We've got a rental firm that wants a six-axis collaborative robot arm to hire out by the month to small factories for handling, assembly and machine tending. They'd take about 500 a year. Hired kit gets knocked, splashed with coolant and moved from cart to cart, so there should be nothing on the outside that snags or tears off. When a joint dies, their own fitter should be able to change it with hand tools in under two hours. Mid-priced: cost matters, but a dead arm at a customer costs them more.

It has to carry 5 kg, with the load's centre up to 50 mm off the tool face, at a reach of 928 mm from the shoulder axis to the last wrist axis. Weight 20 kg. No joint slower than 120°/s, and the elbow should fold at least 140° each way from straight. Repeatability ±0.05 mm. It works beside people without a fence, and the cabinet's stop button must take the drive torque away even if the software has hung. IP54, halls from 5 to 40 °C. Their cabinet gives 48 V DC, and ordinary work should draw about 200 W. Grippers bolt to an ISO 9409-1-50-4-M6 face and need 24 V at up to 0.8 A there. People teach it by hand, so they want buttons at the tool, and a status light they can see from any side. The carts have a 140 mm square pad with four M8 holes on a 100 mm square, and two 6 mm dowels 108 mm apart on its centre line.

We're a small machine builder with a good machining shop. We don't cut precision gears, and tooling that needs tens of thousands of shots to pay back is out.

The designer's answer:

The load cases come first, because they size everything else. The worst pose is the arm level and stretched, with the wrist turned so that the load hangs farthest out. My wrist joints stand 119 mm apart and the tool face is 104 mm beyond the last one. With the load's centre 50 mm off the face, it sits √(119² + 154²) = 195 mm from axis 4. That wrist must hold 5 × 9.81 × 0.195 = 9.6 N m of load, plus about 2 N m of its own weight. At the shoulder the load is 420 + 389 + 195 = 1,004 mm out and makes 49 N m. I estimate the arm's own weight at another 60, so about 110 N m in all. The elbow sees about 51.

**Stepping the forearm aside**

The tidy layout puts upper arm and forearm in one plane, with a fork at the elbow. Its tubes would start 84 mm from the elbow axis, at radii of 58 and 40.5 mm. The upper arm's corner, √(84² + 58²) = 102 mm out, meets the forearm when the angle between them is atan(58/84) + asin(40.5/102) = 58°, so the elbow folds only 122°. That misses the 140° asked. I therefore set the upper arm 170 mm to the side of axis 1 and bring the forearm 140 mm back. The tubes then pass with 140 − 58 − 40.5 = 41.5 mm between them. The wrist steps out again by 119 mm, but at 140° of fold its axis is still 389 × sin 40° = 250 mm from the upper arm's line. I allow 165° of travel; near that end the controller has to keep the links apart.

**Two joints, three times each**

One joint size throughout would be simplest to stock. But a large joint weighs roughly 3 kg more than a small one, and three of them at the wrist add about 9 × 9.81 × 0.85 = 75 N m at the shoulder, which takes it past its rating. Six sizes would each be made only 500 times a year. Two sizes give 1,500 of each, to share the price of a gravity die and injection moulds. The elbow is then oversized, at 51 N m on a 130 N m joint. That costs weight, and stays open below.

For the gearing, ±0.05 mm at 928 mm is 11 seconds of arc. A planetary gearbox with 3 minutes of backlash would let the tool wander 0.8 mm. I buy hat-type strain wave units at 101:1, size 25 and size 14, with their crossed roller bearings built in. On axis 1 that bearing takes the overturning moment, a couple of 204/0.088 = 2.3 kN across its 88 mm race at peak.

The large frameless motor gives 2 N m. Less 0.26 of drag, times 101 and an efficiency of 0.75, that is 132 N m, so I rate the joint at 130, with 204 at peak by the gear's limit. The small motor's 0.3 N m, less 0.08 of drag, would give 16.7 by the same sum, and the gear limits it to 14, with 34 at peak. So the shoulder works at 110 of 130 and axis 4 at about 11.6 of 14. At 150°/s the large motor turns at 2,525 rpm; at 180°/s the small one turns at 3,030. The brakes sit on the motor shafts, where 2 N m holds 202 at the output and 0.4 holds 40.

**Wires that nobody can tear off**

Power, bus and stop lines run through hollow shafts. The plugs must pass too: a small joint's signal plug is 6.3 × 4.2 mm, 7.6 across its corners, and that sets the 8 mm bore. The large joints have 15 mm. A tube fixed to the output flange runs right through the motor shaft, so the wires never touch anything that spins at motor speed. A bush grips them at the flange and a tied grommet at the rear, and they twist only between the two, in a PTFE liner.

The same tube brings the output's angle to the back, where a reader board sits between the motor's encoder ring and the output's. Each ring is set on a 0.4 mm feeler and locked by a set screw, so the air gap doesn't depend on a long chain of tolerances. The drive board lies behind it. The large power stage loses an estimated 5.6 W, which a gap pad and a 3 mm aluminium plate carry to a ledge in the housing. At about 5 K/W it runs 28 K above the casting.

**Couplings a fitter can reach**

A bolted flange outside the 116 mm body would need about 8 mm more all round for M4 heads, and that lip would catch on everything. Instead a 112 mm collar slides over a 100 mm spigot, with sixteen countersunk M5 screws going in radially; the small joints have twelve M3. A rubber band covers them flush. A pin fixes the angle.

In torsion each large screw carries 204/(16 × 0.05) = 255 N. Bending at peak torque puts 2 × 204/(16 × 0.05) = 510 N on the worst one. On the base both can act at once, √(255² + 510²) = 570 N. M4 screws at 3 N m would clamp with about 3.75 kN and hold some 525 N by friction, so the base could work loose. The M5 screws at 6 N m hold 0.14 × 6/(0.2 × 0.005) = 840 N. Beyond it the countersunk heads bear in their cones, but this is the first thing to test. The M3 screws at 1.3 N m hold 0.14 × 1.3/(0.2 × 0.003) = 303 N; what the elbow's peak puts on those at the forearm's end must be worked out before release.

**Castings and the rest**

The housings are A356, cast in a gravity die round a sand core, because their inside turns a corner into the side port. The base is an open cup, so a plain steel core draws out of its die. The upper arm is wider inside than at its mouths and the forearm bends through a right angle; both need sand cores, and at 500 a year I sand cast them whole. The slimmest link is the forearm, 68 mm across at its waist with a 4 mm wall. Even the full 204 N m gives only 17 MPa there, against a fatigue strength of about 60 for sand-cast A356-T6.

Caps are moulded in PC-ABS with sunk screws, so a scuffed one is cheap to change. The tool head is turned from 6061 bar. It carries the ISO face, four buttons, a socket for the gripper and a light ring that stands proud all round. The buttons would stand 2 mm out, so they are sunk by that much and lie flush. The ring's flanks slope at 45°, since a guard would hide its light. From straight behind, the last wrist housing all but hides it, so a second ring lies round the base, just under the coupling's band. The cabinet's controller lights that one through a pole of its own in the supply socket.

Against splashes I use O-rings in the couplings, foam gaskets under the caps, lip seals at the shafts and, at each turning seam, a greased PTFE ring on a hard anodised track.

**Building and changing a joint**

Rotor, motor, brake and gear go together as a cartridge on the bench. That slides into the housing from the front and is screwed to a shoulder; output flange, output encoder and boards follow, and the joint is run in before it meets an arm. The arm is then built upward from the base. To change a joint, the fitter takes off caps, unplugs the harness, rolls the bands aside and undoes the radial screws at both ends. The limb beyond could then drop, so each spare joint comes with a prop: an adjustable post with a padded fork and a strap, rated for 30 kg, which goes under the limb before any screw is loosened. At the base and the tool head the plugs come within reach only once the coupling is apart.

**Against the brief**

- Payload: the joints meet it by the sums above if the motors keep their rating in closed housings at 40 °C, which isn't worked out yet, with the shoulder and axis 4 the tightest; at peak torque the base coupling's screws hold 840 N against 570, but the grip of all couplings is to be tested.
- Reach: met, 420 + 389 + 119 = 928 mm.
- Weight: missed. My tally comes to about 21 kg. A middle-sized elbow is where I'd look for the extra kilo, at the price of a third family of parts. Will the rental firm take 21 kg, or pay for that?
- Speed: 150 and 180°/s by rating; to be tested loaded. Near people the contact limits may hold it under the 120 asked; the firm would then have to agree.
- Elbow fold: met at 140°. Beyond that, toward 165°, the controller stops the wrist short of the upper arm.
- Repeatability: to be tested.
- Cart: met. The foot is 124 mm square, with the bolts and dowels as given.
- Tool face: met, with four M6 on 50 mm, a 63 mm rim, a 31.5 mm recess and a 6 mm pin hole.
- Supply: 48 V met; the 200 W is to be tested. Lifting the full load at full speed takes 110 × 2.62/0.75 + 0.26 × 264 = 453 W at the motor shaft for a moment.
- IP54 and 5 to 40 °C: to be tested.
- Coolant: not met yet. Its oil swells the EPDM of bands and gaskets, which must become NBR, and it can crack PC-ABS and PC, so the caps and light rings need a soak test under load.
- Stop: two hardware lines, either of which cuts the gate drivers and closes the brakes without software; to be tested.
- Working beside people: to be tested. There are no torque sensors. Contact is sensed from motor current and the difference between the encoders, which is coarser. Stretched, with axes 2, 3 and 4 turning together, the arm swings its load at 2.62 × (1.004 + 0.389 + 0.195) + 3.14 × 0.195 = 4.8 m/s. Near people the drives must hold speed and force under limits found by measuring contacts, between the tubes too, perhaps below 120°/s.
- Gripper supply: 24 V at 1 A by rating. The converter runs hot in the closed head and needs a heat pad, which isn't drawn yet; to be tested.
- Teaching by hand: the buttons are there; how lightly the arm follows a hand without torque sensors is to be tested.
- Status light: missed close by on one side; met from all round otherwise. From straight behind the tool only the ring round the base shows. Joint 2 overhangs that ring, about 45 mm higher and 140 mm farther out, so on its side eyes 0.8 m above the ring see it only from 0.8 × 140/45 = 2.5 m away. Will the rental firm take that, or pay for a third lamp on joint 2?
- Nothing to snag: met for the arm's own cables, the flush buttons and the sloping light rings, missed elsewhere. The capped gripper socket does stand 9 mm out from the head, and the supply plug from the base. Each needs a sloping guard, at some weight. The first must leave room for fingers round the plug without hiding the light, and the second must suit the supply plug and the bend of its cable; both are still to be worked out.
- Joint change in two hours: to be tested.
- Life: not shown; that of gears and twisting wires has to be worked out.
- Cost: not costed. Quotes must also show that dies and moulds pay back without tens of thousands of shots.

Two more points are open. There are no hard stops, so travel depends on the controller; the risk assessment must show that this is enough, or stops must be added. And there is no battery: an axis forced more than half a turn against its brake with the power off must have its zero set again. The firm has yet to say whether it wants one.

The model that follows doesn't have the prop, the two guards, the head's heat pad, NBR bands and gaskets, a third lamp or a lighter elbow. Next:

1. Grip of the couplings, and contact limits: no arm is released before they are settled.
2. Guards, heat pad, NBR parts, the soak test, and the firm's answer on the third lamp: also before release.
3. Weight: the firm's answer, before any die is cut.

design.py (build123d, millimetres) builds the pieces and their assembly, and ends with product, the parts list, where each made piece names the folder of its shop programs. Its other words: bodies: what moves as one, the first standing still; joins: how the copies of a body hold; joints: a tree, each at 0 in the pose drawn; couples: gears, screws, belts and cables; cables: drawn only; order: each copy with the way it comes from, and how far; show: about six seconds of the product at work; stands: false if it is held, hung or bolted down; mounted: what a wall, door or bench holds; yearly: how many are made in a year; spec: the ratings, loads, sizes and flows of such a product; drives: what moves each axis; tools: tool points with their payload. Part 1 of 3:

FILE: design.py
"""Six-axis collaborative arm: 5 kg payload, 928 mm reach, three large and three small joint modules."""

import functools
import math
from collections import namedtuple

from build123d import *


# ---------------------------------------------------------------- the chain
SHOULDER_HEIGHT = 158
UPPER_ARM = 420
FOREARM = 389
ELBOW_STEP = 140  # the forearm lies this far back from the upper arm, toward axis 1
POSE = (0, 59, -108.5, 0, 88, 91)  # each axis from the upright arm with the tool pointing outward
TRAVEL = (180, 180, 165, 180, 180, 360)  # each way from there

# ---------------------------------------------------------------- sizes that all joints share
RATIO = 101  # 200 teeth on the fixed flexspline, 202 on the turning ring
SLIP = 0.05  # off the diameter of a spigot
SNUG = 0.02  # off that of a coupling's spigot, so that the screws draw the collar down on it with little of their force
CLOSE = 0.01  # off that of a spigot that centres the gear, a bearing or an encoder
PRESS = 0.02  # over that of a pressed seat
TUBE_PRESS = 0.03  # the same for the steel cable tubes; with both seats turned to IT7 they are 0.012 tight at least, of which the warm aluminium takes 0.008
BOND = 0.04  # play of a bonded seat
RING_EDGE = 0.4  # chamfer at the parted end of a ring
GAP = 0.5  # between the end of a collar and the next housing
BAND_GAP, BAND_LIFT, BAND_GRIP = 0.3, 0.4, 0.99  # the band's lips are this share of the collar across: twice what the mould strays
GEAR_FRONT, GEAR_PILOT = 2, 2.5  # the gear begins this deep in its housing, and sits this deep in the output flange
SEAL_WIDTH = 4
GROOVE_DEPTH, GROOVE_WIDTH = 0.8, 1.35  # as shares of an O-ring's cord
SLIDING_RING, SLIDING_Z = 1.5, (0.8, 3.5)  # its wall, and its groove in the flange's rim
LEAD_IN, LEAD_IN_ANGLE = 1, 20  # of its bore, which opens wider than the O-ring stands before it is squeezed (ISO 3601-2)
TRACK, TRACK_LENGTH, TRACK_PLAY = 1, 4.5, 0.1  # the hard ring that it runs on: wall, length, and the play of its bonded seat before the coat
TUBE_BOSS, TUBE_LIP = 2.5, 1  # the flange's boss for the cable tube, and the lip that the tube stops on
PIN, PIN_SUNK, PIN_SETBACK = 3, 0.2, 2.5  # index pin of every coupling
PIN_SEAT = PIN - PRESS  # reamed H7, so that an m6 pin is 0.012 to 0.028 tight
NOTCH, NOTCH_DEPTH, NOTCH_CLEAR = 3.03, 4.5, 0.3  # for that pin, in the spigot's end; it is blind, and its floor lies just under the pin's tip
CARRIER_PIN, CARRIER_PIN_DEPTH, CARRIER_PIN_HOLE, CARRIER_PIN_ANGLE = 6, 3.5, 4.5, 180  # the pin that clocks the cartridge: its length, and its seat in the housing
TICK, TICK_DEPTH, TICK_ANGLES = 1, 0.3, (90, 270)  # zero marks under the band
CLIP, CLIP_WIDTH, CLIP_DEPTH = 0.8, 1.6, 0.5  # snap rings of the front bearing, and their grooves
SPRING = 2  # working height of the rear bearing's wave spring, which holds the rotor forward against the wave generator's thrust
GASKET, GASKET_SQUEEZED = 1.5, 1  # closed-cell EPDM foam
CAP_SCREW, CAP_SCREW_LENGTH = 3, 12
CAP_RECESS, CAP_BOSS, CAP_BOSS_DEPTH, CAP_SEAT = 6.3, 9.5, 16, 4.5
CAP_FOOT, CAP_SPOT, CAP_SPOT_DEPTH, CAP_THREAD = 6, 6.5, 2, 7.5
CAP_LAND, CAP_LIP = 0.6, 0.3  # the upright land round the rim, and the radius on the lips of the teardrops, so that neither ends in a feather edge
CAST_STOCK = 1.5
BOARD = 1.6
RING_THICK, SENSOR, AIR = 1.5, 0.9, 0.4  # encoder rings, the height of their sensors, and the feeler that each ring is set on
READ_GAP = SENSOR + AIR
MOTOR_FLOAT, OUTPUT_FLOAT = 0.6, 0.9  # each hub can slide this far either way, which is more than its chain of sizes strays
HUB_GAP = 1.5  # from the output hub's end to the drive board, whose shunts lie over it
SET_SCREW, SET_FLAT = 3, 0.2
SET_ANGLE, SENSOR_ANGLES = 150, (90, 180)  # of the set screws, and of the motor's and the output's sensor: key and feeler come in over the low side of the seam, past the pillar
BUSH, BUSH_GRIP, GROMMET_NECK, GROMMET_BARB = 8, 4, 5.2, 1.5  # lengths on the two rubber pieces that grip the wires
FLARE, TIE = 1, 1.8  # how far their bores open toward the twisting length, and the width of the cable tie
LINER_PLAY = 0.2  # of the PTFE sleeve that the wires twist in, in its tube
PILLAR_ANGLES = (70, 180, 290)
SEAT_ANGLES = (30, 150, 260)  # uneven, so that the brake seat fits one way only
BRAKE_ANGLES = (0, 120, 240)
WRIST_PLUG_ANGLE, BRAKE_PLUG_ANGLE, HEADER_ANGLE = 95, 207, 235
HEADER_ROWS = 6
HEADER = (3.4, 1.27 * HEADER_ROWS + 0.4)
PITCH = {2: 0.4, 2.5: 0.45, 3: 0.5, 4: 0.7, 6: 1}
CLEARANCE = {2: 2.4, 2.5: 2.9, 3: 3.4, 4: 4.5, 5: 5.5}
CAP_HEAD = {2: 3.8, 2.5: 4.5, 3: 5.5, 4: 7}  # ISO 4762
SUNK_HEAD = {3: 6.72, 4: 8.96, 5: 11.2}  # ISO 10642
KEY = {2: 1.5, 2.5: 2, 3: 2.5, 4: 3}
# Screws and pillars go in with threadlocker; the gear's screws are class 12.9, the couplings' are 10.9 and take 6 N m (M5) or 1.3 N m (M3), and the set screws take 0.3 N m.
# The caps' screws have a nylon patch instead, and take 0.15 N m.

Screws = namedtuple("Screws", "count d length circle")
Bearing = namedtuple("Bearing", "name bore outside width grams")
Groove = namedtuple("Groove", "mouth floor z0 z1")
WaveSpring = namedtuple("WaveSpring", "strip waves free newtons")  # its force is that at the working height
Plug = namedtuple("Plug", "name length width height mated head")  # the socket's sizes, the height with the plug in, and the plug's own length and width
SIGNAL_PLUG, BRAKE_PLUG = Plug("GH 4-way", 8.3, 4.3, 4.3, 7.3, (6.3, 4.2)), Plug("GH 2-way", 5.8, 4.3, 4.3, 7.3, (3.8, 4.2))
SIGNAL_WIRE = 0.9


class Large:
    """Axes 1 to 3. Depths (_z) run from the housing's front face toward its cap."""
    name = "Large"
    radius, front, side, band, wall, cap_wall = 58, 86, 67, 17, 4, 2.5
    # The skin bends round the throat. Each row: throat (x, z), crown (x, z), where it is widest between them, half width, fullness.
    rows = (((58, -86), (-58, -86), 0.5, 58, 2), ((58.1, -76), (-58.9, -50), 0.5, 58.5, 2), ((58.4, -68), (-60, -8), 0.495, 59.3, 2),
            ((59, -64), (-58.6, 27), 0.49, 59.6, 2.05), ((60, -61.6), (-44, 61), 0.5, 59.6, 2.15), ((61.2, -60), (-12, 78), 0.5, 59.4, 2.15),
            ((62.8, -58.9), (24, 73.5), 0.47, 59, 2.05), ((64.8, -58.2), (49, 63), 0.485, 58.4, 2), ((67, -58), (67, 58), 0.5, 58, 2))
    seam_height, seam_slope, seam_lip = 31, 23, 54
    cap_screws = ((-30, 43), (30, 41))
    collar, spigot, spigot_length, rim, skirt = 112, 100, 16, 110, 110.6
    coupling = Screws(16, 5, 12, collar)
    coupling_z, pin = -9, 8
    recess, hub, web_z = 86, 26, -6
    # size 25 hat-type strain wave gear
    gear, rigid_ring, mesh, race, hat = 110, 85, 62, 88, 86
    ring_z, race_z, hat_z = 12, 32, 35
    gear_screws, ring_screws, cam_screws = Screws(12, 4, 35, 102), Screws(16, 4, 16, 77), Screws(4, 3, 10, 25)
    cam_nose, cam_bore, cam_z, front_seal = 40, 32, 1, 50
    ring_seal, hat_seal, spigot_seal, rim_seal, cord = 66, 89, 97, 105, 1.5
    # carrier and motor
    nose, nose_z, shaft_seal, spigot_z, floor_z = 54, 15, 47, 33, 37.5
    pilot, carrier, shoulder_z, shoulder_end, carrier_z = 90, 89, 40, 52, 78
    stator, stator_bore, winding, winding_bore, rotor = 76, 50, 71, 52, 49
    stack_z, stack, overhang, notch = 44, 26, 5, 12
    bearing, bearing_z = Bearing("6806", 30, 42, 7, 24), (28.5, 73.5)
    spring = WaveSpring(0.6, 4, 3.7, 230)
    tube_bearing = Bearing("6703", 17, 23, 4, 4)
    shaft_bore, shaft_shoulder, rotor_seat, flats, shaft_end, shaft_front = 20, 36, 33, 26.5, 26, 6
    seat_z, seat_screws = 85, Screws(3, 3, 12, 82.5)
    brake, brake_length, brake_disc, brake_screws = 68, 16, 54, Screws(3, 3, 16, 61)
    tube_bore, liner_wall, neck = 15, 1.5, 25
    encoder, pole_pairs = (41, 56), 64
    # boards
    pillar, pillar_flats, pillar_circle, pillar_stud, pillars = 3, 5.5, 76, 6, (24, 11, 12)
    board, board_hole, plate, plate_hub, plate_screw, grommet = 86, 16, 1.5, 32, 6, 14
    link_plug, motor_plug = Plug("Micro-Fit 3.0 2x2", 9.7, 7.4, 9.9, 17, (6.9, 8.3)), Plug("Micro-Fit 3.0 2x4", 15.7, 7.4, 9.9, 17, (12.9, 8.3))
    plug_x, motor_y, port_y, plug_circle, axis_angles = 27, -15, (10, 22), 60, (120, 148)
    wire, lead, bundle, riser = 1.8, 2, 4.6, 47.5
    rated, peak, speed, motor_torque, brake_torque, brake_watts = 130, 204, 150, 2, 2, 9.6
    rated_amps, peak_amps = 10, 15
    grams = {"flexspline": 150, "rigid ring": 175, "wave generator": 135, "outer race": 460, "inner race": 390, "stator": 480, "rotor": 185, "brake": 260, "brake disc": 15, "liner": 20}


class Small:
    """Axes 4 to 6."""
    name = "Small"
    radius, front, side, band, wall, cap_wall = 40.5, 63, 47, 9, 3.5, 2
    rows = (((40.5, -63), (-40.5, -63), 0.5, 40.5, 2), ((40.6, -54), (-41.6, -40), 0.5, 41.2, 2), ((40.8, -48.5), (-42.5, -15), 0.49, 42, 2),
            ((41.3, -45.2), (-41.4, 15), 0.49, 42, 2.02), ((42, -43.3), (-31.5, 39), 0.5, 42, 2.13), ((42.9, -42), (-9, 51), 0.5, 41.8, 2.15),
            ((44, -41.2), (16, 49.5), 0.47, 41.4, 2.05), ((45.4, -40.7), (34, 43.5), 0.485, 40.9, 2), ((47, -40.5), (47, 40.5), 0.5, 40.5, 2))
    seam_height, seam_slope, seam_lip = 14, 31, 35
    cap_screws = ((-27, 24.5), (33, 14))
    collar, spigot, spigot_length, rim, skirt = 78, 70, 9, 75, 75.6
    coupling = Screws(12, 3, 10, collar)
    coupling_z, pin = -4.7, 6
    recess, hub, web_z = 58, 37, -2.5
    # size 14 hat-type strain wave gear
    gear, rigid_ring, mesh, race, hat = 70, 50, 36, 54, 53
    ring_z, race_z, hat_z = 8.5, 22, 24.5
    gear_screws, ring_screws, cam_screws = Screws(8, 3, 25, 64), Screws(8, 3, 10, 44), Screws(4, 2, 8, 16)
    cam_nose, cam_bore, cam_z, front_seal = 24, 20.4, 3, 32
    ring_seal, hat_seal, spigot_seal, rim_seal, cord = 37.5, 55.5, 68, 71, 1
    # carrier and motor
    nose, nose_z, shaft_seal, spigot_z, floor_z = 33.5, 10.5, 30, 22.8, 26
    pilot, carrier, shoulder_z, shoulder_end, carrier_z = 59, 58.6, 28.5, 36, 49
    stator, stator_bore, winding, winding_bore, rotor = 50, 31, 46, 33, 30
    stack_z, stack, overhang, notch = 31, 11, 4, 8
    bearing, bearing_z = Bearing("6704", 20, 27, 4, 6), (17, 45.5)
    spring = WaveSpring(0.5, 3, 3.2, 75)
    tube_bearing = Bearing("6700", 10, 15, 4, 2)
    shaft_bore, shaft_shoulder, rotor_seat, flats, shaft_end, shaft_front = 12, 24, 22, 17.5, 17, 6.5
    seat_z, seat_screws = 54, Screws(3, 2, 10, 54.3)
    brake, brake_length, brake_disc, brake_screws = 45, 12, 33, Screws(3, 2, 12, 39)
    tube_bore, liner_wall, neck = 8, 0.5, 18
    encoder, pole_pairs = (20, 34), 32
    # boards
    pillar, pillar_flats, pillar_circle, pillar_stud, pillars = 2.5, 4, 51, 4.5, (20, 11, 6)
    board, board_hole, plate, plate_hub, plate_screw, grommet = 58, 10, 1, 20, 4, 10
    link_plug, motor_plug = Plug("L-Tek 2x2", 8.1, 6, 5.6, 7.5, (5.1, 4)), Plug("L-Tek 2x4", 12.1, 6, 5.6, 7.5, (9.1, 4))
    plug_x, motor_y, port_y, plug_circle, axis_angles = 17, -10.8, (4, 13.5), 40, (110, 145)
    wire, lead, bundle, riser = 1.1, 1.3, 3.2, 32.5
    rated, peak, speed, motor_torque, brake_torque, brake_watts = 14, 34, 180, 0.3, 0.4, 4.8
    rated_amps, peak_amps = 2, 3.6
    grams = {"flexspline": 40, "rigid ring": 40, "wave generator": 35, "outer race": 165, "inner race": 125, "stator": 105, "rotor": 28, "brake": 90, "brake disc": 4, "liner": 2.4}


for j in (Large, Small):  # depths that follow from the others
    j.flange_z = -GAP - j.spigot_length
    j.socket_z = j.flange_z - 1  # floor of the collar's bore
    j.boss_z = j.flange_z - TUBE_BOSS
    j.stack_end = j.stack_z + j.stack
    j.stop_z, j.washer_z = (z + j.bearing.width for z in j.bearing_z)
    j.brake_z = j.seat_z - 1
    j.hub_z = j.brake_z + j.brake_length + 0.5
    j.tube_bearing_z = j.hub_z - j.tube_bearing.width  # under the shaft's thick wall, clear of the hub's set screw
    j.reader_z = j.seat_z + j.pillars[0]
    j.motor_ring_z, j.output_ring_z = j.reader_z - READ_GAP - RING_THICK, j.reader_z + BOARD + READ_GAP  # one on each side of the reader
    j.drive_z = j.reader_z + BOARD + j.pillars[1]
    j.plate_z = j.drive_z + BOARD + j.pillars[2]
    j.motor_hub_z, j.output_hub_end = j.hub_z + MOTOR_FLOAT, j.drive_z - HUB_GAP
    j.shaft_z, j.tube_z = (j.shaft_front, j.motor_ring_z), (j.boss_z + TUBE_LIP, j.output_hub_end - 0.5)
    j.tube = j.tube_bearing.bore
    j.motor_set_z, j.output_set_z = (j.motor_hub_z + j.shaft_z[1]) / 2, j.output_hub_end - 2.8

# ---------------------------------------------------------------- heat path of the large drives: a soft pad under the power stage, on a plate that is screwed to a ledge of the housing
HEAT_PAD, HEAT_PAD_AT, HEAT_PAD_SIZE = 2, (12, -17.5), (19, 19)  # the pad as it is squeezed, from 2.5
HEAT_PLATE, HEAT_PLATE_CORNER, HEAT_PLATE_CLEAR, HEAT_PLATE_HOLE = 3, 3, 1.5, 8  # its thickness and corners, its distance from the output hub's neck, and its hole for a pillar
HEAT_SEAT_Z = Large.drive_z - HEAT_PAD - HEAT_PLATE
LEDGE_PLACE = Rot(0, 0, 280) * Pos(0, 5)  # its x runs square to the wall
LEDGE, LEDGE_WIDTH, LEDGE_HEIGHT = (44, 51), 22, 5  # from its face to the plate's end; its height as milled
HEAT_SCREW, HEAT_SCREW_LENGTH, HEAT_THREAD, HEAT_SCREWS_AT = 3, 8, 6.5, ((47, -7), (47, 7))  # tapped through

# ---------------------------------------------------------------- base
FOOT, FOOT_THICK, FOOT_CORNER, FOOT_DRAFT = 124, 10, 12, 1.5
FOOT_BOLTS, FOOT_HOLE, FOOT_SPOT, FOOT_SPOT_DEPTH = 100, 9, 18, 1.5  # four M8 floor bolts with ISO 7089 washers
FOOT_EDGE = 0.5  # chamfer round the mounting face, the bolts' seats and the mouths of the holes
DOWELS, DOWEL, DOWEL_DEPTH = 108, 6, 6  # two floor dowels
PEDESTAL_TOP = SHOULDER_HEIGHT - Large.front - Large.band
PEDESTAL = 113.5  # across its top
SHROUD, SHROUD_SHIFT, SHROUD_HEIGHT, SHROUD_SLOPE = 117, 2.5, 31, 17  # the swelling, whose crest rises toward the socket box
FOOT_BLEND = 2
BOX_WIDTH, BOX_HEIGHT, BOX_CORNER, BOX_BLEND = 60, 47, 6, 5
BASE_FLOOR = 6
SOCKET_Z, SOCKET_THREAD, SOCKET_PITCH, SOCKET_SEAT, SOCKET_SEAT_Y = 26, 20, 1.5, 27, 59  # supply socket
SUPPLY_PLUG = Plug("Micro-Fit 3.0 2x4, wire to wire", 12.9, 6.9, 17, 24.8, (12.9, 8.3))  # on the socket's own leads; it passes the socket's hole
SUPPLY_AT, HOLDER, HOLDER_WALL, BASE_LOOP = (20, 8), 12, 1.5, 30  # the plug's place on the floor, the clip that holds it, and how far out the spare turn of harness lies
EARTH_AT, EARTH_BOSS, EARTH_HEIGHT, EARTH_SCREW, EARTH_THREAD = (-22, 20), 12, 14, 4, 7

# ---------------------------------------------------------------- links
ARM_TUBE = UPPER_ARM - 2 * (Large.side + Large.band)
ARM_RADII = (Large.radius, 53.4, 51)  # at the end, the quarter and the waist
ARM_WALL, ARM_NECK = 4, 16
ARM_MOUTH, CENTRE_SEAT = Large.recess + 2, 1.5  # the cored bore at each end, and the width of its 60 degree seat for the lathe's pipe centre
ELBOW_FACE = ELBOW_STEP - Large.front - Large.band
FOREARM_END = FOREARM - Small.side - Small.band
FOREARM_WALL, ELBOW_WALL = 4, 4.5  # measured in the sections, which lie aslant to the elbow's flanks
FOREARM_RADII = ((112, 36.8), (150, 35), (200, 34), (270, 36.2), (FOREARM_END, Small.radius))
ELBOW_ROWS = (((58, -ELBOW_FACE), (-58, -ELBOW_FACE), 0.5, 58, 2), ((58.3, -36), (-58, -10), 0.5, 58, 2), ((59.2, -34.9), (-52, 20), 0.5, 57, 2.05),
              ((61, -34.1), (-31, 44), 0.5, 55, 2.1), ((63.5, -33.9), (0, 51), 0.5, 52, 2.1), ((67.5, -34.3), (30, 47.5), 0.5, 46.5, 2),
              ((74, -35.2), (56, 42), 0.5, 41.5, 2), ((88, -36.4), (83, 38.6), 0.5, 38.5, 2))

# ---------------------------------------------------------------- tool head; depths from the front face of housing 6
LIGHT_WIDTH, LIGHT_ROUND = 4, 1.2  # of both light rings, here and on the base
HEAD, HEAD_Z, HEAD_ROUND = 80, -32, 3
HEAD_STEP, HEAD_STEP_Z = 69, -34.5  # leaves the flange's rim 6.5 long
FLANGE, FLANGE_Z, FLANGE_RECESS, FLANGE_RECESS_DEPTH = 63, -41, 31.5, 6  # ISO 9409-1-50-4-M6
FLANGE_SCREWS, FLANGE_PIN, FLANGE_DEPTH = Screws(4, 6, 7, 50), 6, 7
HEAD_EDGE = 0.3  # chamfer on the mouths of the flange's holes, and on the shoulder under the light ring
HEAD_BORE, HEAD_FLOOR_Z, HEAD_WELL, HEAD_WELL_DEPTH = 66, -27.5, 28, 1.5  # the well takes the pins of the board's link socket
TOOL_BOARD, TOOL_BOARD_SCREWS, TOOL_BOARD_THREAD, TOOL_BOARD_ANGLES = 52, Screws(3, 2.5, 6, 46), 5, (90, 210, 330)
BUTTON_Z, BUTTON_STEP, BUTTON_BEZEL, BUTTON, BUTTON_FACE, BUTTON_REACH = -21.5, 29, 13, 8.5, 6.5, 29
BUTTON_SUNK, BUTTON_WELL = 2, 14  # depth and width of the spot faces that the buttons stand in, flush with the head
BUTTON_ANGLES = tuple(180 + BUTTON_STEP * (k - 1.5) for k in range(4))
PORT_THREAD, PORT_PITCH, PORT_SEAT, PORT_DEPTH = 10, 0.75, 12.4, 9.5  # buttons and tool socket screw into cone seats
STUB, STUB_LENGTH = 13, 9
STRIP, STRIP_WIDTH, STRIP_PLAY, LEAD_HOLE = 1, 3, 0.1, 2.5  # the lamp strip lies in a groove under the light ring
TOOL_PLUG, TOOL_PLUG_X, TOOL_LINK_Y = Plug("GH 10-way side entry", 15.8, 4.3, 4.1, 7.1, (13.8, 4.2)), 5, 4.8
SERVICE_LOOP = 18  # the wires lie this far out in the head, long enough to be plugged in before it goes on


# ================================================================ shapes that pieces share
ON_FLOOR = (Align.CENTER, Align.CENTER, Align.MIN)
HANGING = (Align.CENTER, Align.CENTER, Align.MAX)


def chamfered(corners):
    """Corners (r, z), or (r, z, chamfer), as plain points."""
    points = []
    for before, corner, after in zip([corners[-1], *corners], corners, [*corners[1:], corners[0]]):
        for other in (before, after) if len(corner) > 2 else (None,):
            share = corner[2] / math.dist(corner[:2], other[:2]) if other else 0
            points.append(tuple(c + (o - c) * share for c, o in zip(corner[:2], other or corner)))
    return points


def half_section(corners):
    return Face(Wire.make_polygon([(r, 0, z) for r, z in chamfered(corners)]))


def ring_section(bore, outside, z0, z1, edge=0.3):
    return half_section([(bore / 2, z0, edge), (outside / 2, z0, edge), (outside / 2, z1, edge), (bore / 2, z1, edge)])


def round_body(corners):
    return Solid.revolve(half_section(corners), 360, Axis.Z)


def rod(d, z0, z1):
    return Solid.make_cylinder(d / 2, z1 - z0, Plane((0, 0, z0)))


def groove_room(groove):
    """It opens a little past its mouth."""
    mouth = groove.mouth + math.copysign(0.5, groove.mouth - groove.floor)
    return round_body([(groove.floor, groove.z0), (mouth, groove.z0), (mouth, groove.z1), (groove.floor, groove.z1)])


def round_ended(r0, r1, width, z0, z1):
    """A slot along x, with its round end about r0."""
    return Solid.make_box(abs(r1 - r0), width, z1 - z0, Plane((min(r0, r1), -width / 2, z0))).fuse(Pos(r0, 0) * rod(width, z0, z1))


def point_of(d):
    """Height of a 118 degree drill point."""
    return d / 2 / math.tan(math.radians(59))


def tap_depths(d, thread):
    """Tap drill, and how deep its full diameter goes."""
    return d - PITCH[d], thread + 2 * PITCH[d]


def tapped_hole(d, thread):
    """A blind thread, down from z = 0."""
    core, depth = tap_depths(d, thread)
    return round_body([(0, 0), (d / 2, 0), (d / 2, -thread), (core / 2, -thread), (core / 2, -depth), (0, -depth - point_of(core))])


def blind_hole(d, depth):
    return round_body([(0, 1), (d / 2, 1), (d / 2, -depth), (0, -depth - point_of(d))])


def sunk_hole(d, head, depth):
    """A 90 degree countersink that is `head` across at z = 0."""
    return round_body([(0, 0.1), (head / 2 + 0.1, 0.1), (d / 2, (d - head) / 2), (d / 2, -depth), (0, -depth)])


def spaced(count, start=0.5):
    return [360 * (k + start) / count for k in range(count)]


def polar(radius, angle):
    return radius * math.cos(math.radians(angle)), radius * math.sin(math.radians(angle))


def on_circle(circle, angles, z=0, down=False):
    return [Rot(0, 0, a) * Pos(circle / 2, 0, z) * Rot(180 * down, 0, 0) for a in angles]


def bolt_circle(screws, z=0, down=False):
    return on_circle(screws.circle, spaced(screws.count), z, down)


def radial(radius, angles, z):
    """Places on a round face, with z pointing outward."""
    return [Rot(0, 0, a) * Pos(radius, 0, z) * Rot(0, 90, 0) for a in angles]


# ---------------------------------------------------------------- couplings: a collar slides over a spigot, and radial screws go through both
def coupling_places(j, radius):
    return radial(radius, spaced(j.coupling.count), j.coupling_z)


def pin_place(j):
    return radial(j.collar / 2, [0], j.flange_z + PIN_SETBACK)[0]


def zero_ticks(j):
    """From its round end to its open one: the mark on the housing's front face, and that on the collar's end. They meet when the axis stands at zero."""
    return (j.radius - 1.2, j.skirt / 2 - 1), (j.collar / 2 - 0.7, j.collar / 2 + 1)


def collar_body(j):
    return round_body([(0, -j.band), (j.collar / 2, -j.band), (j.collar / 2, -GAP, 0.3), (0, -GAP)])


def collar_cuts(j):
    """The bore with its lead-in, the seat of the index pin, the screw holes and the zero marks."""
    r, wall = j.spigot / 2, (j.collar - j.spigot) / 2
    bore = round_body([(0, j.socket_z), (r, j.socket_z), (r, -GAP - 0.4), (r + 0.4, -GAP), (r + 0.4, 0), (0, 0)])
    hole = sunk_hole(CLEARANCE[j.coupling.d], SUNK_HEAD[j.coupling.d], wall + 1)
    tick = round_ended(*zero_ticks(j)[1], TICK, -GAP - TICK_DEPTH, 0)
    return [bore, pin_place(j) * rod(PIN_SEAT, -wall - 1, 0.1), *(place * hole for place in coupling_places(j, j.collar / 2)), *(Rot(0, 0, angle) * tick for angle in TICK_ANGLES)]


def spigot_groove(j):
    """At the spigot's root, so that its O-ring passes no hole on the way in."""
    return Groove((j.spigot - SNUG) / 2, j.spigot / 2 - GROOVE_DEPTH * j.cord, -GAP - GROOVE_WIDTH * j.cord, -GAP)


def pin_tip(j):
    return j.collar / 2 - PIN_SUNK - j.pin


def end_notch(j):
    """For the index pin; milled from the spigot's end."""
    return round_ended(pin_tip(j), j.spigot / 2 + 1, NOTCH, j.flange_z - 1, j.flange_z + NOTCH_DEPTH)


def side_notch(j):
    """The same, milled from the side."""
    return Pos(0, 0, j.flange_z) * Rot(0, 90, 0) * round_ended(NOTCH / 2 - NOTCH_DEPTH, 1, NOTCH, pin_tip(j) - NOTCH_CLEAR, j.spigot / 2 + 1)


def spigot_cuts(j, notch=end_notch):
    """The O-ring's groove, the notch for the index pin, and tapped holes through the spigot's wall."""
    thread = rod(j.coupling.d, (j.recess - j.spigot) / 2 - 2.5, 1)
    return [groove_room(spigot_groove(j)), notch(j), *(place * thread for place in coupling_places(j, j.spigot / 2))]


def link_spigot(j):
    """A link ends like an output flange, with a step that carries the edge of the band."""
    r = (j.spigot - SNUG) / 2
    return round_body([(0, j.flange_z), (r, j.flange_z, 0.8), (r, -GAP), (j.collar / 2, -GAP), (j.collar / 2, 0), (0, 0)])


# ---------------------------------------------------------------- flowing skins
def outline(way, throat, crown, share, half, fullness):
    """One side of a section of a bend: an ellipse from the throat to the widest line, a fuller curve from there to the crown."""
    inner, outer = Vector(throat[0], 0, throat[1]), Vector(crown[0], 0, crown[1])
    widest, steps, points = inner + (outer - inner) * share, 12, []
    for k in range(steps + 1):
        c, s = polar(1, 180 * k / steps)
        tip, power = (inner, 2) if c > 0 else (outer, fullness)
        points.append(widest + (Vector(0, way * half * s, 0) + (tip - widest) * abs(c)) * (abs(c) ** power + abs(s) ** power) ** (-1 / power))
    start = Vector(0, way * half * math.pi / steps, 0)
    return Edge.make_spline(points, [start, -start], parameters=list(range(steps + 1)), scale=False)


def even(rows, count):
    """Rows at even steps, on curves that pass through the given ones and never overshoot them."""
    flat = [(*r[0], *r[1], *r[2:]) for r in rows]
    steps = [(math.dist(a[:2], b[:2]) + math.dist(a[2:4], b[2:4])) / 2 for a, b in zip(flat, flat[1:])]
    rates = [[(v - u) / h for u, v in zip(a, b)] for a, b, h in zip(flat, flat[1:], steps)]
    slopes = [rates[0], *([2 * p * q / (p + q) if p * q > 0 else 0 for p, q in zip(a, b)] for a, b in zip(rates, rates[1:])), rates[-1]]
    out = []
    for i in range(count):
        s, k = i * sum(steps) / (count - 1), 0
        while k < len(steps) - 1 and s > steps[k]:
            s, k = s - steps[k], k + 1
        t, h = s / steps[k], steps[k]
        r = [(1 + 2 * t) * (1 - t) ** 2 * a + t * (1 - t) ** 2 * h * p + t * t * (3 - 2 * t) * b + t * t * (t - 1) * h * q
             for a, b, p, q in zip(flat[k], flat[k + 1], slopes[k], slopes[k + 1])]
        out.append((r[:2], r[2:4], *r[4:]))
    return out


def inset(rows, wall):
    """The rows of the room that lies one wall inside."""
    def moved(k, side):
        (x0, z0), (x1, z1) = rows[max(k - 1, 0)][side], rows[min(k + 1, len(rows) - 1)][side]
        share = (2 * side - 1) * wall / math.hypot(x1 - x0, z1 - z0)
        return rows[k][side][0] + (z1 - z0) * share, rows[k][side][1] - (x1 - x0) * share
    return [(moved(k, 0), moved(k, 1), row[2], row[3] - wall, row[4]) for k, row in enumerate(rows)]


def lofted(rows):
    """Left and right are lofted apart, so that the sections can't twist in the bend."""
    sides = [[outline(way, *row) for row in rows] for way in (1, -1)]
    flanks = [Shell.make_loft([Wire([edge]) for edge in side]).face() for side in sides]
    ends = [Face(Wire([side[k] for side in sides])) for k in (0, -1)]
    return Solid(Shell([*flanks, *ends])).fix()


def tube_rows(radii):
    return [((x, -r), (x, r), 0.5, r, 2) for x, r in radii]


@functools.cache
def skin(j, wall=0):
    """Housing and cap as one body, about the point where the joint's axis (z) meets that of the side port (x)."""
    rows = even(j.rows, 20)
    return lofted(inset(rows, wall) if wall else rows)


def seam(j, lift=0):
    return Plane(Pos(0, 0, j.seam_height) * Rot(0, -j.seam_slope, 0) * Pos(0, 0, lift))


def cap_screw_places(j, lift=0):
    return [Pos(x, way * y, j.seam_height + x * math.tan(math.radians(j.seam_slope)) + lift) for x, y in j.cap_screws for way in (1, -1)]


def port(j):
    """Where the next joint's front face lies, seen from a housing."""
    return Pos(j.side + j.band, 0, 0) * Rot(0, 90, 0)


# ================================================================ housings and caps
def ledge():
    """As cast, for the heat plate. One end runs into the boss of a cap screw."""
    face, back, top, foot = LEDGE[0], Large.radius, HEAT_SEAT_Z + CAST_STOCK, HEAT_SEAT_Z - LEDGE_HEIGHT
    section = half_section([(face, top), (back, top), (back, foot), (face, foot)])
    return LEDGE_PLACE * Pos(0, -LEDGE_WIDTH / 2) * Solid.extrude(section, (0, LEDGE_WIDTH + CAP_BOSS, 0))


def ledge_seat():
    """The milled seat, half a millimetre wider all round than the plate: its middle, length and width."""
    inner, outer = LEDGE[0] - HEAT_PLATE_CORNER - 1, LEDGE[1] + 0.5
    return LEDGE_PLACE * Pos((inner + outer) / 2, 0, HEAT_SEAT_Z), outer - inner, LEDGE_WIDTH + 1


def heat_screw_places(z):
    return [LEDGE_PLACE * Pos(*at, z) for at in HEAT_SCREWS_AT]


@functools.cache
def housing_room(j, stock=0):
    """The cored room behind the gear's shoulder, open to the side port."""
    shoulder_end = j.shoulder_end - j.front
    flank = [(2.5, 0.7 - CAP_BOSS_DEPTH), (CAP_BOSS / 2, 3.5 - CAP_BOSS_DEPTH), (CAP_BOSS / 2, 12)]
    section = Face(Wire.make_polygon([(0, 0, -CAP_BOSS_DEPTH), *((0, y, z) for y, z in flank), *((0, -y, z) for y, z in flank[::-1])]))
    boss = (Rot(0, 0, 90) * Solid.revolve(half_section([(0, -CAP_BOSS_DEPTH), *flank, (0, 12)]), 180, Axis.Z)).fuse(Solid.extrude(section, (2 * CAP_BOSS, 0, 0)))  # with a web to the wall
    with BuildPart() as room:
        add(skin(j, j.wall + stock))
        split(bisect_by=Plane.XY.offset(shoulder_end - 1), keep=Keep.TOP)
        split(bisect_by=Plane.YZ.offset(j.side - j.wall), keep=Keep.BOTTOM)
        split(bisect_by=Plane(seam(j).location * Pos(j.seam_lip / math.cos(math.radians(j.seam_slope)), 0, 0) * Rot(0, 90, 0)), keep=Keep.BOTTOM)  # a blunt lip over the port
        add(port(j) * rod(j.spigot - 2 * CAST_STOCK, -j.band - j.side / 2, 5))
        add(rod(2 * j.radius - 0.5, -j.front, shoulder_end), mode=Mode.SUBTRACT)
        add([place * Rot(0, 0, math.degrees(math.atan2(place.position.Y, place.position.X))) * boss for place in cap_screw_places(j)], mode=Mode.SUBTRACT)
        if j is Large:
            add(Pos(0, 0, -j.front) * ledge(), mode=Mode.SUBTRACT)
    return room.part


def track_seat(j):
    return j.skirt + 2 * TRACK + TRACK_PLAY


def carrier_pin_place(j):
    return on_circle(j.gear_screws.circle, [CARRIER_PIN_ANGLE], j.shoulder_z, down=True)[0]


@functools.cache
def make_housing(j):
    shoulder, skirt, seat, pilot = j.shoulder_z, j.skirt / 2, track_seat(j) / 2, j.pilot / 2
    with BuildPart() as housing:
        add(skin(j))
        split(bisect_by=seam(j), keep=Keep.BOTTOM)
        add(port(j) * collar_body(j))
        add(housing_room(j), mode=Mode.SUBTRACT)
        with Locations((0, 0, -j.front)):  # seat of the seal's track, skirt round the gear, shoulder and pilot for the cartridge
            add(round_body([(0, -1), (seat + 0.3, -1), (seat + 0.3, 0), (seat, 0.3), (seat, TRACK_LENGTH), (skirt, TRACK_LENGTH), (skirt, shoulder), (pilot, shoulder),
                            (pilot, j.shoulder_end + 1), (0, j.shoulder_end + 1)]), mode=Mode.SUBTRACT)
            with Locations(*bolt_circle(j.gear_screws)):
                add(rod(j.gear_screws.d, shoulder, j.shoulder_end + 0.5), mode=Mode.SUBTRACT)
            add(carrier_pin_place(j) * blind_hole(PIN_SEAT, CARRIER_PIN_HOLE), mode=Mode.SUBTRACT)
            add([Rot(0, 0, angle) * round_ended(*zero_ticks(j)[0], TICK, -1, TICK_DEPTH) for angle in TICK_ANGLES], mode=Mode.SUBTRACT)
        add([port(j) * cut for cut in collar_cuts(j)], mode=Mode.SUBTRACT)
        with Locations(*cap_screw_places(j, -CAP_SPOT_DEPTH)):
            add(rod(CAP_SPOT, 0, 6).fuse(tapped_hole(CAP_SCREW, CAP_THREAD)), mode=Mode.SUBTRACT)
        if j is Large:  # seat and threads for the heat plate
            middle, *sides = ledge_seat()
            with BuildSketch(Plane(Pos(0, 0, -j.front) * middle)):
                RectangleRounded(*sides, HEAT_PLATE_CORNER)
            extrude(amount=j.radius, mode=Mode.SUBTRACT)
            with Locations(*heat_screw_places(HEAT_SEAT_Z - j.front)):
                add(rod(HEAT_SCREW, -HEAT_THREAD, 0), mode=Mode.SUBTRACT)
    return housing.part


@functools.cache
def cap_room(j):
    boss = round_body([(0, -8), (CAP_BOSS / 2 - 0.1, -8), (CAP_BOSS / 2 + 0.7, 60), (0, 60)])
    with BuildPart() as room:
        add(skin(j, j.cap_wall))
        split(bisect_by=seam(j, -1), keep=Keep.TOP)
        add([place * boss for place in cap_screw_places(j)], mode=Mode.SUBTRACT)
    return room.part


def cap_feet(j):
    """They stand in level seats of the housing, so that the screws clamp solid plastic and the gasket's squeeze is fixed."""
    foot = round_body([(0, 0), (CAP_FOOT / 2, 0, 0.3), (CAP_FOOT / 2 + 0.1, 6), (0, 6)])
    return [place * foot for place in cap_screw_places(j, -CAP_SPOT_DEPTH)]


def cap_recesses(j):
    """Screw recesses along the joint's axis; where the dome is steep they open as teardrops."""
    hole, end = CLEARANCE[CAP_SCREW] / 2, -CAP_SEAT - CAP_SPOT_DEPTH
    recess = round_body([(0, end), (hole - 0.06, end), (hole, 0), (CAP_RECESS / 2, 0), (CAP_RECESS / 2 + 0.5, 50), (0, 50)])
    return [place * recess for place in cap_screw_places(j, CAP_SEAT)]


@functools.cache
def make_cap(j):
    with BuildPart() as cap:
        add(skin(j))
        split(bisect_by=seam(j, GASKET_SQUEEZED + CAP_LAND), keep=Keep.TOP)
        extrude(cap.faces().filter_by(seam(j))[0], CAP_LAND / math.cos(math.radians(j.seam_slope)), dir=(0, 0, -1))
        add(cap_room(j), mode=Mode.SUBTRACT)
        add(cap_feet(j))
        add(cap_recesses(j), mode=Mode.SUBTRACT)
        fillet(cap.edges(Select.LAST).filter_by(GeomType.BSPLINE).filter_by(lambda edge: edge.center().X < 0), CAP_LIP)
    return cap.part


@functools.cache
def make_gasket(j):
    """Cut from self-adhesive sheet, and stuck to the cap's rim. Flat, in the plane of the seam; drawn at its free thickness."""
    def cut_at(body, lift):
        top = body.split(seam(j, lift), Keep.BOTTOM).faces().filter_by(seam(j))[0]
        return seam(j, lift).location.inverse() * top
    screws = [Pos(p.X, p.Y) for p in (seam(j).to_local_coords(place.position) for place in cap_screw_places(j, GASKET / 2))]
    window = Solid.extrude(Pos(0, 0, -1) * cut_at(skin(j, j.wall + 0.5), 0), (0, 0, GASKET + 2)).cut(*(screw * rod(CAP_BOSS + 2, -2, GASKET + 2) for screw in screws))
    with BuildPart() as gasket:
        extrude(cut_at(skin(j), GASKET), GASKET, dir=(0, 0, 1))
        add(window, mode=Mode.SUBTRACT)
        with Locations(*screws):
            add(rod(CAP_SPOT + 0.4, -1, GASKET + 1), mode=Mode.SUBTRACT)
    return gasket.part


def band_profile(j):
    """It lies flush in the groove between two links. Two lips, drawn as moulded, fold over on the collar and grip it."""
    bore, tip = j.collar / 2 + BAND_LIFT, BAND_GRIP * j.collar / 2
    lips = [corner for z in (-GAP - 1.2, 1.2 - j.band) for corner in ((bore, z + 0.4), (tip, z + 0.2), (tip, z - 0.2), (bore, z - 0.4))]
    return [(bore, -j.band), (j.radius, -j.band, 0.3), (j.radius, -BAND_GAP, 0.3), (bore, -BAND_GAP), *lips]


@functools.cache
def make_band(j):
    with BuildPart() as band:
        revolve(half_section(band_profile(j)), Axis.Z)
    return band.part


def flange_profile(j):
    spigot, pilot, seal, tube = (j.spigot - SNUG) / 2, (j.rigid_ring + SNUG) / 2, j.front_seal / 2, j.tube / 2
    seat, rim, rear, boss = GEAR_FRONT - SEAL_WIDTH, j.rim / 2, GEAR_FRONT + GEAR_PILOT, j.tube / 2 + 3
    return [(j.tube_bore / 2, j.boss_z, 0.3), (boss, j.boss_z, 0.5), (boss, j.flange_z), (spigot, j.flange_z, 0.8), (spigot, -GAP), (rim, -GAP, 0.2), (rim, rear, 0.3), (pilot, rear, 0.3),
            (pilot, GEAR_FRONT), (seal, GEAR_FRONT, 0.5), (seal, seat), (seal - 2, seat), (seal - 2, seat - 1.5), (tube, seat - 1.5, 0.3), (tube, j.tube_z[0]), (j.tube_bore / 2, j.tube_z[0])]


def rim_groove(j):
    """For the sliding ring, and the O-ring under it."""
    return Groove(j.rim / 2, j.skirt / 2 - SLIDING_RING - GROOVE_DEPTH * j.cord, *SLIDING_Z)


@functools.cache
def make_output_flange(j):
    with BuildPart() as flange:
        revolve(half_section(flange_profile(j)), Axis.Z)
        add(groove_room(rim_groove(j)), mode=Mode.SUBTRACT)
        with BuildSketch(Plane.XY.offset(j.web_z)):  # room for the screw heads
            Circle(j.recess / 2)
            Circle(j.hub / 2, mode=Mode.SUBTRACT)
        extrude(amount=-j.band, mode=Mode.SUBTRACT)
        with Locations(*bolt_circle(j.ring_screws)):
            add(rod(CLEARANCE[j.ring_screws.d], j.web_z, GEAR_FRONT), mode=Mode.SUBTRACT)
        add(spigot_cuts(j), mode=Mode.SUBTRACT)
    return flange.part


def sliding_ring_profile(j):
    """The seal of the turning seam. It is stretched over the flange's rim from the rear, lead-in first, into its groove, where an O-ring presses it against the track. It runs in grease."""
    outside, front, rear = j.skirt / 2, SLIDING_Z[0] + 0.05, SLIDING_Z[1] - 0.05
    bore = outside - SLIDING_RING
    return [(bore + LEAD_IN * math.tan(math.radians(LEAD_IN_ANGLE)), front), (outside, front, 0.2), (outside, rear, RING_EDGE), (bore, rear), (bore, front + LEAD_IN)]


@functools.cache
def make_sliding_ring(j):
    with BuildPart() as ring:
        revolve(half_section(sliding_ring_profile(j)), Axis.Z)
    return ring.part


def track_profile(j):
    """Finely turned, hard anodised and bonded into the housing's skirt, with a lead-in for the gear and the sliding ring."""
    bore = j.skirt / 2
    return [(bore, 0, 0.5), (bore + TRACK, 0), (bore + TRACK, TRACK_LENGTH, RING_EDGE), (bore, TRACK_LENGTH)]


@functools.cache
def make_seal_track(j):
    with BuildPart() as track:
        revolve(half_section(track_profile(j)), Axis.Z)
    return track.part


def tube_profile(j):
    """Pressed into the output flange until its end meets the lip there."""
    bore, stock, shoulder, (front, rear) = j.tube_bore / 2, j.tube / 2 + 0.5, GEAR_FRONT - SEAL_WIDTH - 1, j.tube_z
    pressed, journal, journal_z = (j.tube + TUBE_PRESS) / 2, (j.tube - CLOSE) / 2, j.tube_bearing_z - 0.5
    return [(bore, front), (pressed, front, 0.3), (pressed, shoulder), (stock, shoulder), (stock, journal_z), (journal, journal_z), (journal, rear, 0.3), (bore, rear)]


def set_flat(d, z):
    """For a hub's set screw, on a round end of this diameter: its distance from the axis, and where it begins. It is long enough for the hub to slide."""
    return (d - CLOSE) / 2 - SET_FLAT, z - SET_SCREW / 2 - OUTPUT_FLOAT


def flat_room(distance, z):
    return Solid.make_box(2, 12, 10, Plane((-distance - 2, -6, z)))


@functools.cache
def make_cable_tube(j):
    with BuildPart() as tube:
        revolve(half_section(tube_profile(j)), Axis.Z)
        add(flat_room(*set_flat(j.tube, j.output_set_z)), mode=Mode.SUBTRACT)
    return tube.part


def bearing_lip(j):
    """Radius of a shoulder that touches only the outer ring."""
    return j.bearing.outside / 2 - (j.bearing.outside - j.bearing.bore) / 6


def clip_grooves(j):
    """In the carrier and on the shaft: the front bearing holds the rotor and the wave generator both ways, between two shoulders and two snap rings."""
    seat, journal, z = j.bearing.outside / 2, j.bearing.bore / 2, j.bearing_z[0]
    return Groove(seat, seat + CLIP_DEPTH, z - CLIP - 0.05, z), Groove(journal, journal - CLIP_DEPTH, z - CLIP - 0.05, z)


def carrier_profile(j):
    seal, seat, lip, stator = j.shaft_seal / 2, j.bearing.outside / 2, bearing_lip(j), j.stator / 2
    spigot, pilot = (j.hat - CLOSE) / 2, (j.pilot - SLIP) / 2
    return [(seal, j.nose_z, 0.5), (j.nose / 2, j.nose_z, 0.3), (j.nose / 2, j.spigot_z), (spigot, j.spigot_z, 0.3), (spigot, j.hat_z), (j.gear / 2, j.hat_z, 0.3),
            (j.gear / 2, j.shoulder_z, 0.5), (pilot, j.shoulder_z), (pilot, j.shoulder_end), (j.carrier / 2, j.shoulder_end + 1), (j.carrier / 2, j.carrier_z, 0.3),
            (stator, j.carrier_z, 0.3), (stator, j.stack_z), (j.winding / 2 + 0.8, j.stack_z), (j.winding / 2 + 0.8, j.floor_z), (lip, j.floor_z, 0.5),
            (lip, j.stop_z), (seat, j.stop_z), (seat, j.nose_z + SEAL_WIDTH, 0.3), (seal, j.nose_z + SEAL_WIDTH)]


def seat_thread(j):
    return j.seat_screws.length - (j.seat_z - j.carrier_z) + 1


@functools.cache
def make_carrier(j):
    with BuildPart() as carrier:
        revolve(half_section(carrier_profile(j)), Axis.Z)
        add(groove_room(clip_grooves(j)[0]), mode=Mode.SUBTRACT)
        add(carrier_pin_place(j) * rod(PIN + 0.2, 0, j.shoulder_z - j.hat_z), mode=Mode.SUBTRACT)
        with Locations(*bolt_circle(j.gear_screws)):
            add(rod(CLEARANCE[j.gear_screws.d], j.hat_z, j.shoulder_z), mode=Mode.SUBTRACT)
        with Locations(*on_circle(j.seat_screws.circle, SEAT_ANGLES, j.carrier_z)):
            add(tapped_hole(j.seat_screws.d, seat_thread(j)), mode=Mode.SUBTRACT)
        with BuildSketch(Plane.XY.offset(j.stack_end)):  # clocks the stator by the block that its leads leave from
            with Locations((j.stator / 2, 0)):
                Rectangle(j.carrier - j.stator + 4, j.notch)
        extrude(amount=j.carrier_z - j.stack_end, mode=Mode.SUBTRACT)
    return carrier.part


def shaft_seats(j):
    """Radii of the ground seats: the nose, which enters the front bearing before the magnets enter the stator, and so guides them; the bearings' journals; and the end for the encoder's hub."""
    return (j.bearing.bore - CLOSE) / 2, j.bearing.bore / 2 + 0.005, (j.shaft_end - CLOSE) / 2

def shaft_profile(j):
    bore, seat, (nose, journal, end), groove = j.shaft_bore / 2, j.rotor_seat / 2, shaft_seats(j), clip_grooves(j)[1]
    pocket, pocket_z, neck, neck_z = j.tube_bearing.outside / 2 - 0.005, j.tube_bearing_z, j.bearing.bore / 2 - 0.2, j.washer_z + 0.5
    return [(bore, j.shaft_z[0]), (nose, j.shaft_z[0], 0.5), (nose, groove.z0), (journal, groove.z1), (journal, j.stop_z), (j.bearing.bore / 2 + 1, j.stop_z), (j.shaft_shoulder / 2, j.stop_z + 2),
            (j.shaft_shoulder / 2, j.stack_z), (seat, j.stack_z), (seat, j.bearing_z[1], 0.3), (journal, j.bearing_z[1]), (journal, neck_z), (neck, neck_z + 0.8), (neck, j.hub_z), (end, j.hub_z),
            (end, j.shaft_z[1], 0.3), (pocket, j.shaft_z[1], 0.3), (pocket, pocket_z), (pocket - 0.8, pocket_z), (pocket - 0.8, pocket_z - 0.5), (bore, pocket_z - 0.5)]


def cam_thread(j):
    return j.cam_screws.length - (j.shaft_z[0] - j.cam_z) + 1


@functools.cache
def make_shaft(j):
    with BuildPart() as shaft:
        revolve(half_section(shaft_profile(j)), Axis.Z)
        add([groove_room(clip_grooves(j)[1]), flat_room(*set_flat(j.shaft_end, j.motor_set_z))], mode=Mode.SUBTRACT)
        with BuildSketch(Plane.XY.offset(j.brake_z + 2)):  # two flats drive the brake disc
            with Locations((0, j.flats / 2 + 5), (0, -j.flats / 2 - 5)):
                Rectangle(j.bearing.bore, 10)
        extrude(amount=j.brake_length, mode=Mode.SUBTRACT)
        with Locations(*bolt_circle(j.cam_screws, j.shaft_z[0], down=True)):
            add(tapped_hole(j.cam_screws.d, cam_thread(j)), mode=Mode.SUBTRACT)
    return shaft.part


def sleeve_profile(j):
    bore, outside, end = (j.rotor_seat + BOND) / 2, j.rotor_seat / 2 + 2.5, j.bearing_z[1] - 1
    return [(bore, j.stack_end, 0.4), (outside, j.stack_end, 0.3), (outside, end, RING_EDGE), (bore, end)]


@functools.cache
def make_rotor_sleeve(j):
    with BuildPart() as sleeve:
        revolve(half_section(sleeve_profile(j)), Axis.Z)
    return sleeve.part


def brake_seat_profile(j):
    """The rear bearing floats in it, on its wave spring."""
    seat, boss, spigot, front = (j.bearing.outside + CLOSE) / 2, j.winding_bore / 2 - 0.8, (j.stator - SLIP) / 2, j.bearing_z[1] - 0.5
    spigot_z, floor, pilot = j.stack_end + j.overhang + 1, j.washer_z + SPRING, (j.brake + SLIP) / 2
    lip = bearing_lip(j) - 0.6
    return [(seat, front, 0.4), (boss, front, 0.3), (boss, spigot_z), (spigot, spigot_z, 0.3), (spigot, j.carrier_z), (j.carrier / 2, j.carrier_z, 0.3), (j.carrier / 2, j.seat_z, 0.3),
            (pilot, j.seat_z, 0.3), (pilot, j.brake_z), (lip, j.brake_z, 0.3), (lip, floor), (seat, floor)]


def lead_slot(j):
    """From its round end outward. The motor leads come through it, and lie beside the brake while the cartridge goes into the housing."""
    return (j.brake + j.notch) / 2 + 1, j.carrier / 2 + j.notch


@functools.cache
def make_brake_seat(j):
    with BuildPart() as seat:
        revolve(half_section(brake_seat_profile(j)), Axis.Z)
        add(round_ended(*lead_slot(j), j.notch, j.stack_end, j.seat_z), mode=Mode.SUBTRACT)
        for d, circle, angles in ((CLEARANCE[j.seat_screws.d], j.seat_screws.circle, SEAT_ANGLES), (j.brake_screws.d, j.brake_screws.circle, BRAKE_ANGLES), (j.pillar, j.pillar_circle, PILLAR_ANGLES)):
            with Locations(*on_circle(circle, angles)):
                add(rod(d, j.stack_end, j.seat_z), mode=Mode.SUBTRACT)
    return seat.part


def motor_hub_profile(j):
    """It slides on the shaft's end, and is locked where its ring lies on the feeler. The shaft's shoulder keeps it off the brake."""
    bore, pilot, outside, top = j.shaft_end / 2, (j.encoder[0] - BOND) / 2, j.encoder[1] / 2, j.motor_ring_z + RING_THICK - 0.3
    return [(bore, j.motor_hub_z, 0.4), (outside, j.motor_hub_z, 0.3), (outside, j.motor_ring_z), (pilot, j.motor_ring_z), (pilot, top, 0.3), (bore, top, 0.3)]


def output_hub_profile(j):
    """It slides on the tube's end, and is locked where its ring lies on the feeler."""
    bore, pilot, outside, neck = j.tube / 2, (j.encoder[0] - BOND) / 2, j.encoder[1] / 2, j.neck / 2
    front, seat, end = j.output_ring_z + 0.3, j.output_ring_z + RING_THICK, j.output_hub_end
    return [(bore, front, 0.4), (pilot, front, 0.3), (pilot, seat), (outside, seat), (outside, seat + 1.5, 0.3), (neck, seat + 1.5), (neck, end, 0.3), (bore, end, 0.3)]


def hub_with_set_screw(profile, z):
    with BuildPart() as hub:
        revolve(half_section(profile), Axis.Z)
        with Locations(*radial(0, [180], z)):
            add(rod(SET_SCREW, 0, 40), mode=Mode.SUBTRACT)
    return hub.part


@functools.cache
def make_motor_hub(j):
    return hub_with_set_screw(motor_hub_profile(j), j.motor_set_z)


@functools.cache
def make_output_hub(j):
    return hub_with_set_screw(output_hub_profile(j), j.output_set_z)


def pillar_hole(j):
    return j.pillar + 0.2


def reader_hole(j):
    return j.tube + 2


def round_board(d, hole, screws, screw_hole):
    with BuildPart() as board:
        with BuildSketch():
            Circle(d / 2)
            if hole:
                Circle(hole / 2, mode=Mode.SUBTRACT)
            with Locations(*screws):
                Circle(screw_hole / 2, mode=Mode.SUBTRACT)
        extrude(amount=BOARD)
    return board.part


@functools.cache
def make_reader_board(j):
    return round_board(j.board, reader_hole(j), on_circle(j.pillar_circle, PILLAR_ANGLES), pillar_hole(j))


@functools.cache
def make_drive_board(j):
    return round_board(j.board, j.board_hole, on_circle(j.pillar_circle, PILLAR_ANGLES), pillar_hole(j))


@functools.cache
def make_guard_plate(j):
    """Three arms hold the grommet over the tube, and leave the plugs free."""
    arm = j.board - j.pillar_circle
    with BuildPart() as plate:
        with BuildSketch() as outline_:
            Circle(j.plate_hub / 2)
            with Locations(*on_circle(j.pillar_circle / 2, PILLAR_ANGLES)):
                SlotCenterToCenter(j.pillar_circle / 2, arm)
            fillet([v for v in outline_.vertices() if abs(math.hypot(v.X, v.Y) - j.plate_hub / 2) < 0.01 and abs(v.Y) > 0.01], 3)
            Circle(j.grommet / 2, mode=Mode.SUBTRACT)
            with Locations(*on_circle(j.pillar_circle, PILLAR_ANGLES)):
                Circle(CLEARANCE[j.pillar] / 2, mode=Mode.SUBTRACT)
        extrude(amount=j.plate)
    return plate.part


@functools.cache
def make_heat_plate():
    """It reaches from the ledge round a pillar to the power stage, and lies on the ledge in thermal paste."""
    j, root = Large, 11
    with BuildPart() as plate:
        with BuildSketch():
            with Locations(HEAT_PAD_AT):
                RectangleRounded(HEAT_PAD_SIZE[0] + 1, HEAT_PAD_SIZE[1] + 1, HEAT_PLATE_CORNER)
            with Locations(LEDGE_PLACE * Pos((root + LEDGE[1]) / 2, 0)):
                RectangleRounded(LEDGE[1] - root, LEDGE_WIDTH, HEAT_PLATE_CORNER)
            Circle(j.neck / 2 + HEAT_PLATE_CLEAR, mode=Mode.SUBTRACT)
            with Locations(on_circle(j.pillar_circle, PILLAR_ANGLES)[-1]):
                Circle(HEAT_PLATE_HOLE / 2, mode=Mode.SUBTRACT)
            with Locations(*heat_screw_places(0)):
                Circle(CLEARANCE[HEAT_SCREW] / 2, mode=Mode.SUBTRACT)
        extrude(amount=HEAT_PLATE)
    return plate.part


# ================================================================ base, links and tool head
BASE_COLLAR = Pos(0, 0, SHOULDER_HEIGHT - Large.front)
SOCKET_PLACE = Pos(0, SOCKET_SEAT_Y, SOCKET_Z) * Rot(-90, 0, 0)
FOOT_CORNERS = [(x * FOOT_BOLTS / 2, y * FOOT_BOLTS / 2) for x, y in ((1, 1), (-1, 1), (-1, -1), (1, -1))]
DOWEL_SPOTS = [(-DOWELS / 2, 0), (DOWELS / 2, 0)]


def hoop(d, y, z, slope=0):
    """A slanted section of an upright cylinder."""
    return Wire([Edge.make_ellipse(d / 2 / math.cos(math.radians(slope)), d / 2, Plane(Pos(0, y, z) * Rot(slope, 0, 0) * Rot(0, 0, -90)))])


def pedestal():
    """The swelling runs out into the pedestal above its crest."""
    crest = SHROUD - 2 * SHROUD_HEIGHT * math.tan(math.radians(FOOT_DRAFT))
    with BuildPart() as column:
        revolve(half_section([(0, 1), (PEDESTAL / 2 + 0.9, 1), (PEDESTAL / 2, PEDESTAL_TOP), (0, PEDESTAL_TOP)]), Axis.Z)
        add(Solid.make_loft([hoop(SHROUD, SHROUD_SHIFT, 1), hoop(crest, SHROUD_SHIFT - 0.4, SHROUD_HEIGHT, SHROUD_SLOPE), hoop(PEDESTAL - 0.6, 0, PEDESTAL_TOP - 0.5)], ruled=True))
    return column.part


def socket_box():
    """Its flanks blend into the swelling."""
    with BuildPart() as box:
        with BuildSketch() as plan:
            with Locations((0, FOOT / 4)):
                RectangleRounded(BOX_WIDTH, FOOT / 2, BOX_CORNER)
            with Locations((0, SHROUD_SHIFT)):
                Circle(SHROUD / 2 - 0.15)
            fillet([v for v in plan.vertices() if abs(abs(v.X) - BOX_WIDTH / 2) < 0.01 and v.Y < FOOT / 2 - BOX_CORNER - 0.01], BOX_BLEND)
            with Locations((0, FOOT / 2)):
                Rectangle(BOX_WIDTH + 5 * BOX_BLEND, FOOT, mode=Mode.INTERSECT)
            fillet([v for v in plan.vertices() if abs(v.X) > BOX_WIDTH / 2 + 2 * BOX_BLEND], 2 * BOX_CORNER)
        add(Solid.extrude_taper(plan.face(), (0, 0, BOX_HEIGHT), FOOT_DRAFT))
        fillet(box.edges().group_by(Axis.Z)[-1], 3)
    return box.part


def blended_into_foot(body):
    with BuildPart() as column:
        add(body)
        add(rod(2 * FOOT, 1, FOOT_THICK))
        fillet(column.edges().filter_by_position(Axis.Z, FOOT_THICK - 0.01, FOOT_THICK + 0.01).filter_by(lambda edge: (edge @ 0).length < FOOT), FOOT_BLEND)
        with BuildSketch():  # inside the foot's rounded edge
            RectangleRounded(FOOT - 3.6, FOOT - 3.6, FOOT_CORNER)
        extrude(amount=SHOULDER_HEIGHT, mode=Mode.INTERSECT)
    return column.part


@functools.cache
def base_body():
    """The outside as cast, up to the band."""
    with BuildPart() as body:
        with BuildSketch():
            RectangleRounded(FOOT, FOOT, FOOT_CORNER)
        extrude(amount=FOOT_THICK, taper=FOOT_DRAFT)
        fillet(body.edges().group_by(Axis.Z)[-1], 1.5)
        add(blended_into_foot(pedestal()))
        add(blended_into_foot(socket_box()))
        add(socket_box())
        with Locations(Pos(0, 0, FOOT_THICK)), Locations(*FOOT_CORNERS):  # a dish at each bolt, whose flank stays as the chamfer of the spot face
            add(round_body([(0, -FOOT_EDGE), (FOOT_SPOT / 2, -FOOT_EDGE), (FOOT_SPOT / 2 + FOOT_EDGE, 0), (FOOT_SPOT / 2 + FOOT_EDGE + 0.2, 2), (0, 2)]), mode=Mode.SUBTRACT)
    return body.part


def base_room():
    """The cup under the output flange, with the boss for the earth screw."""
    mouth, top = Large.spigot / 2 - CAST_STOCK, BASE_COLLAR.position.Z + 5
    cup = round_body([(0, BASE_FLOOR), (mouth - 2, BASE_FLOOR, 4), (mouth, top), (0, top)])
    return cup.cut(Pos(*EARTH_AT) * Solid.make_cone(EARTH_BOSS / 2 + 2, EARTH_BOSS / 2, EARTH_HEIGHT + 1))
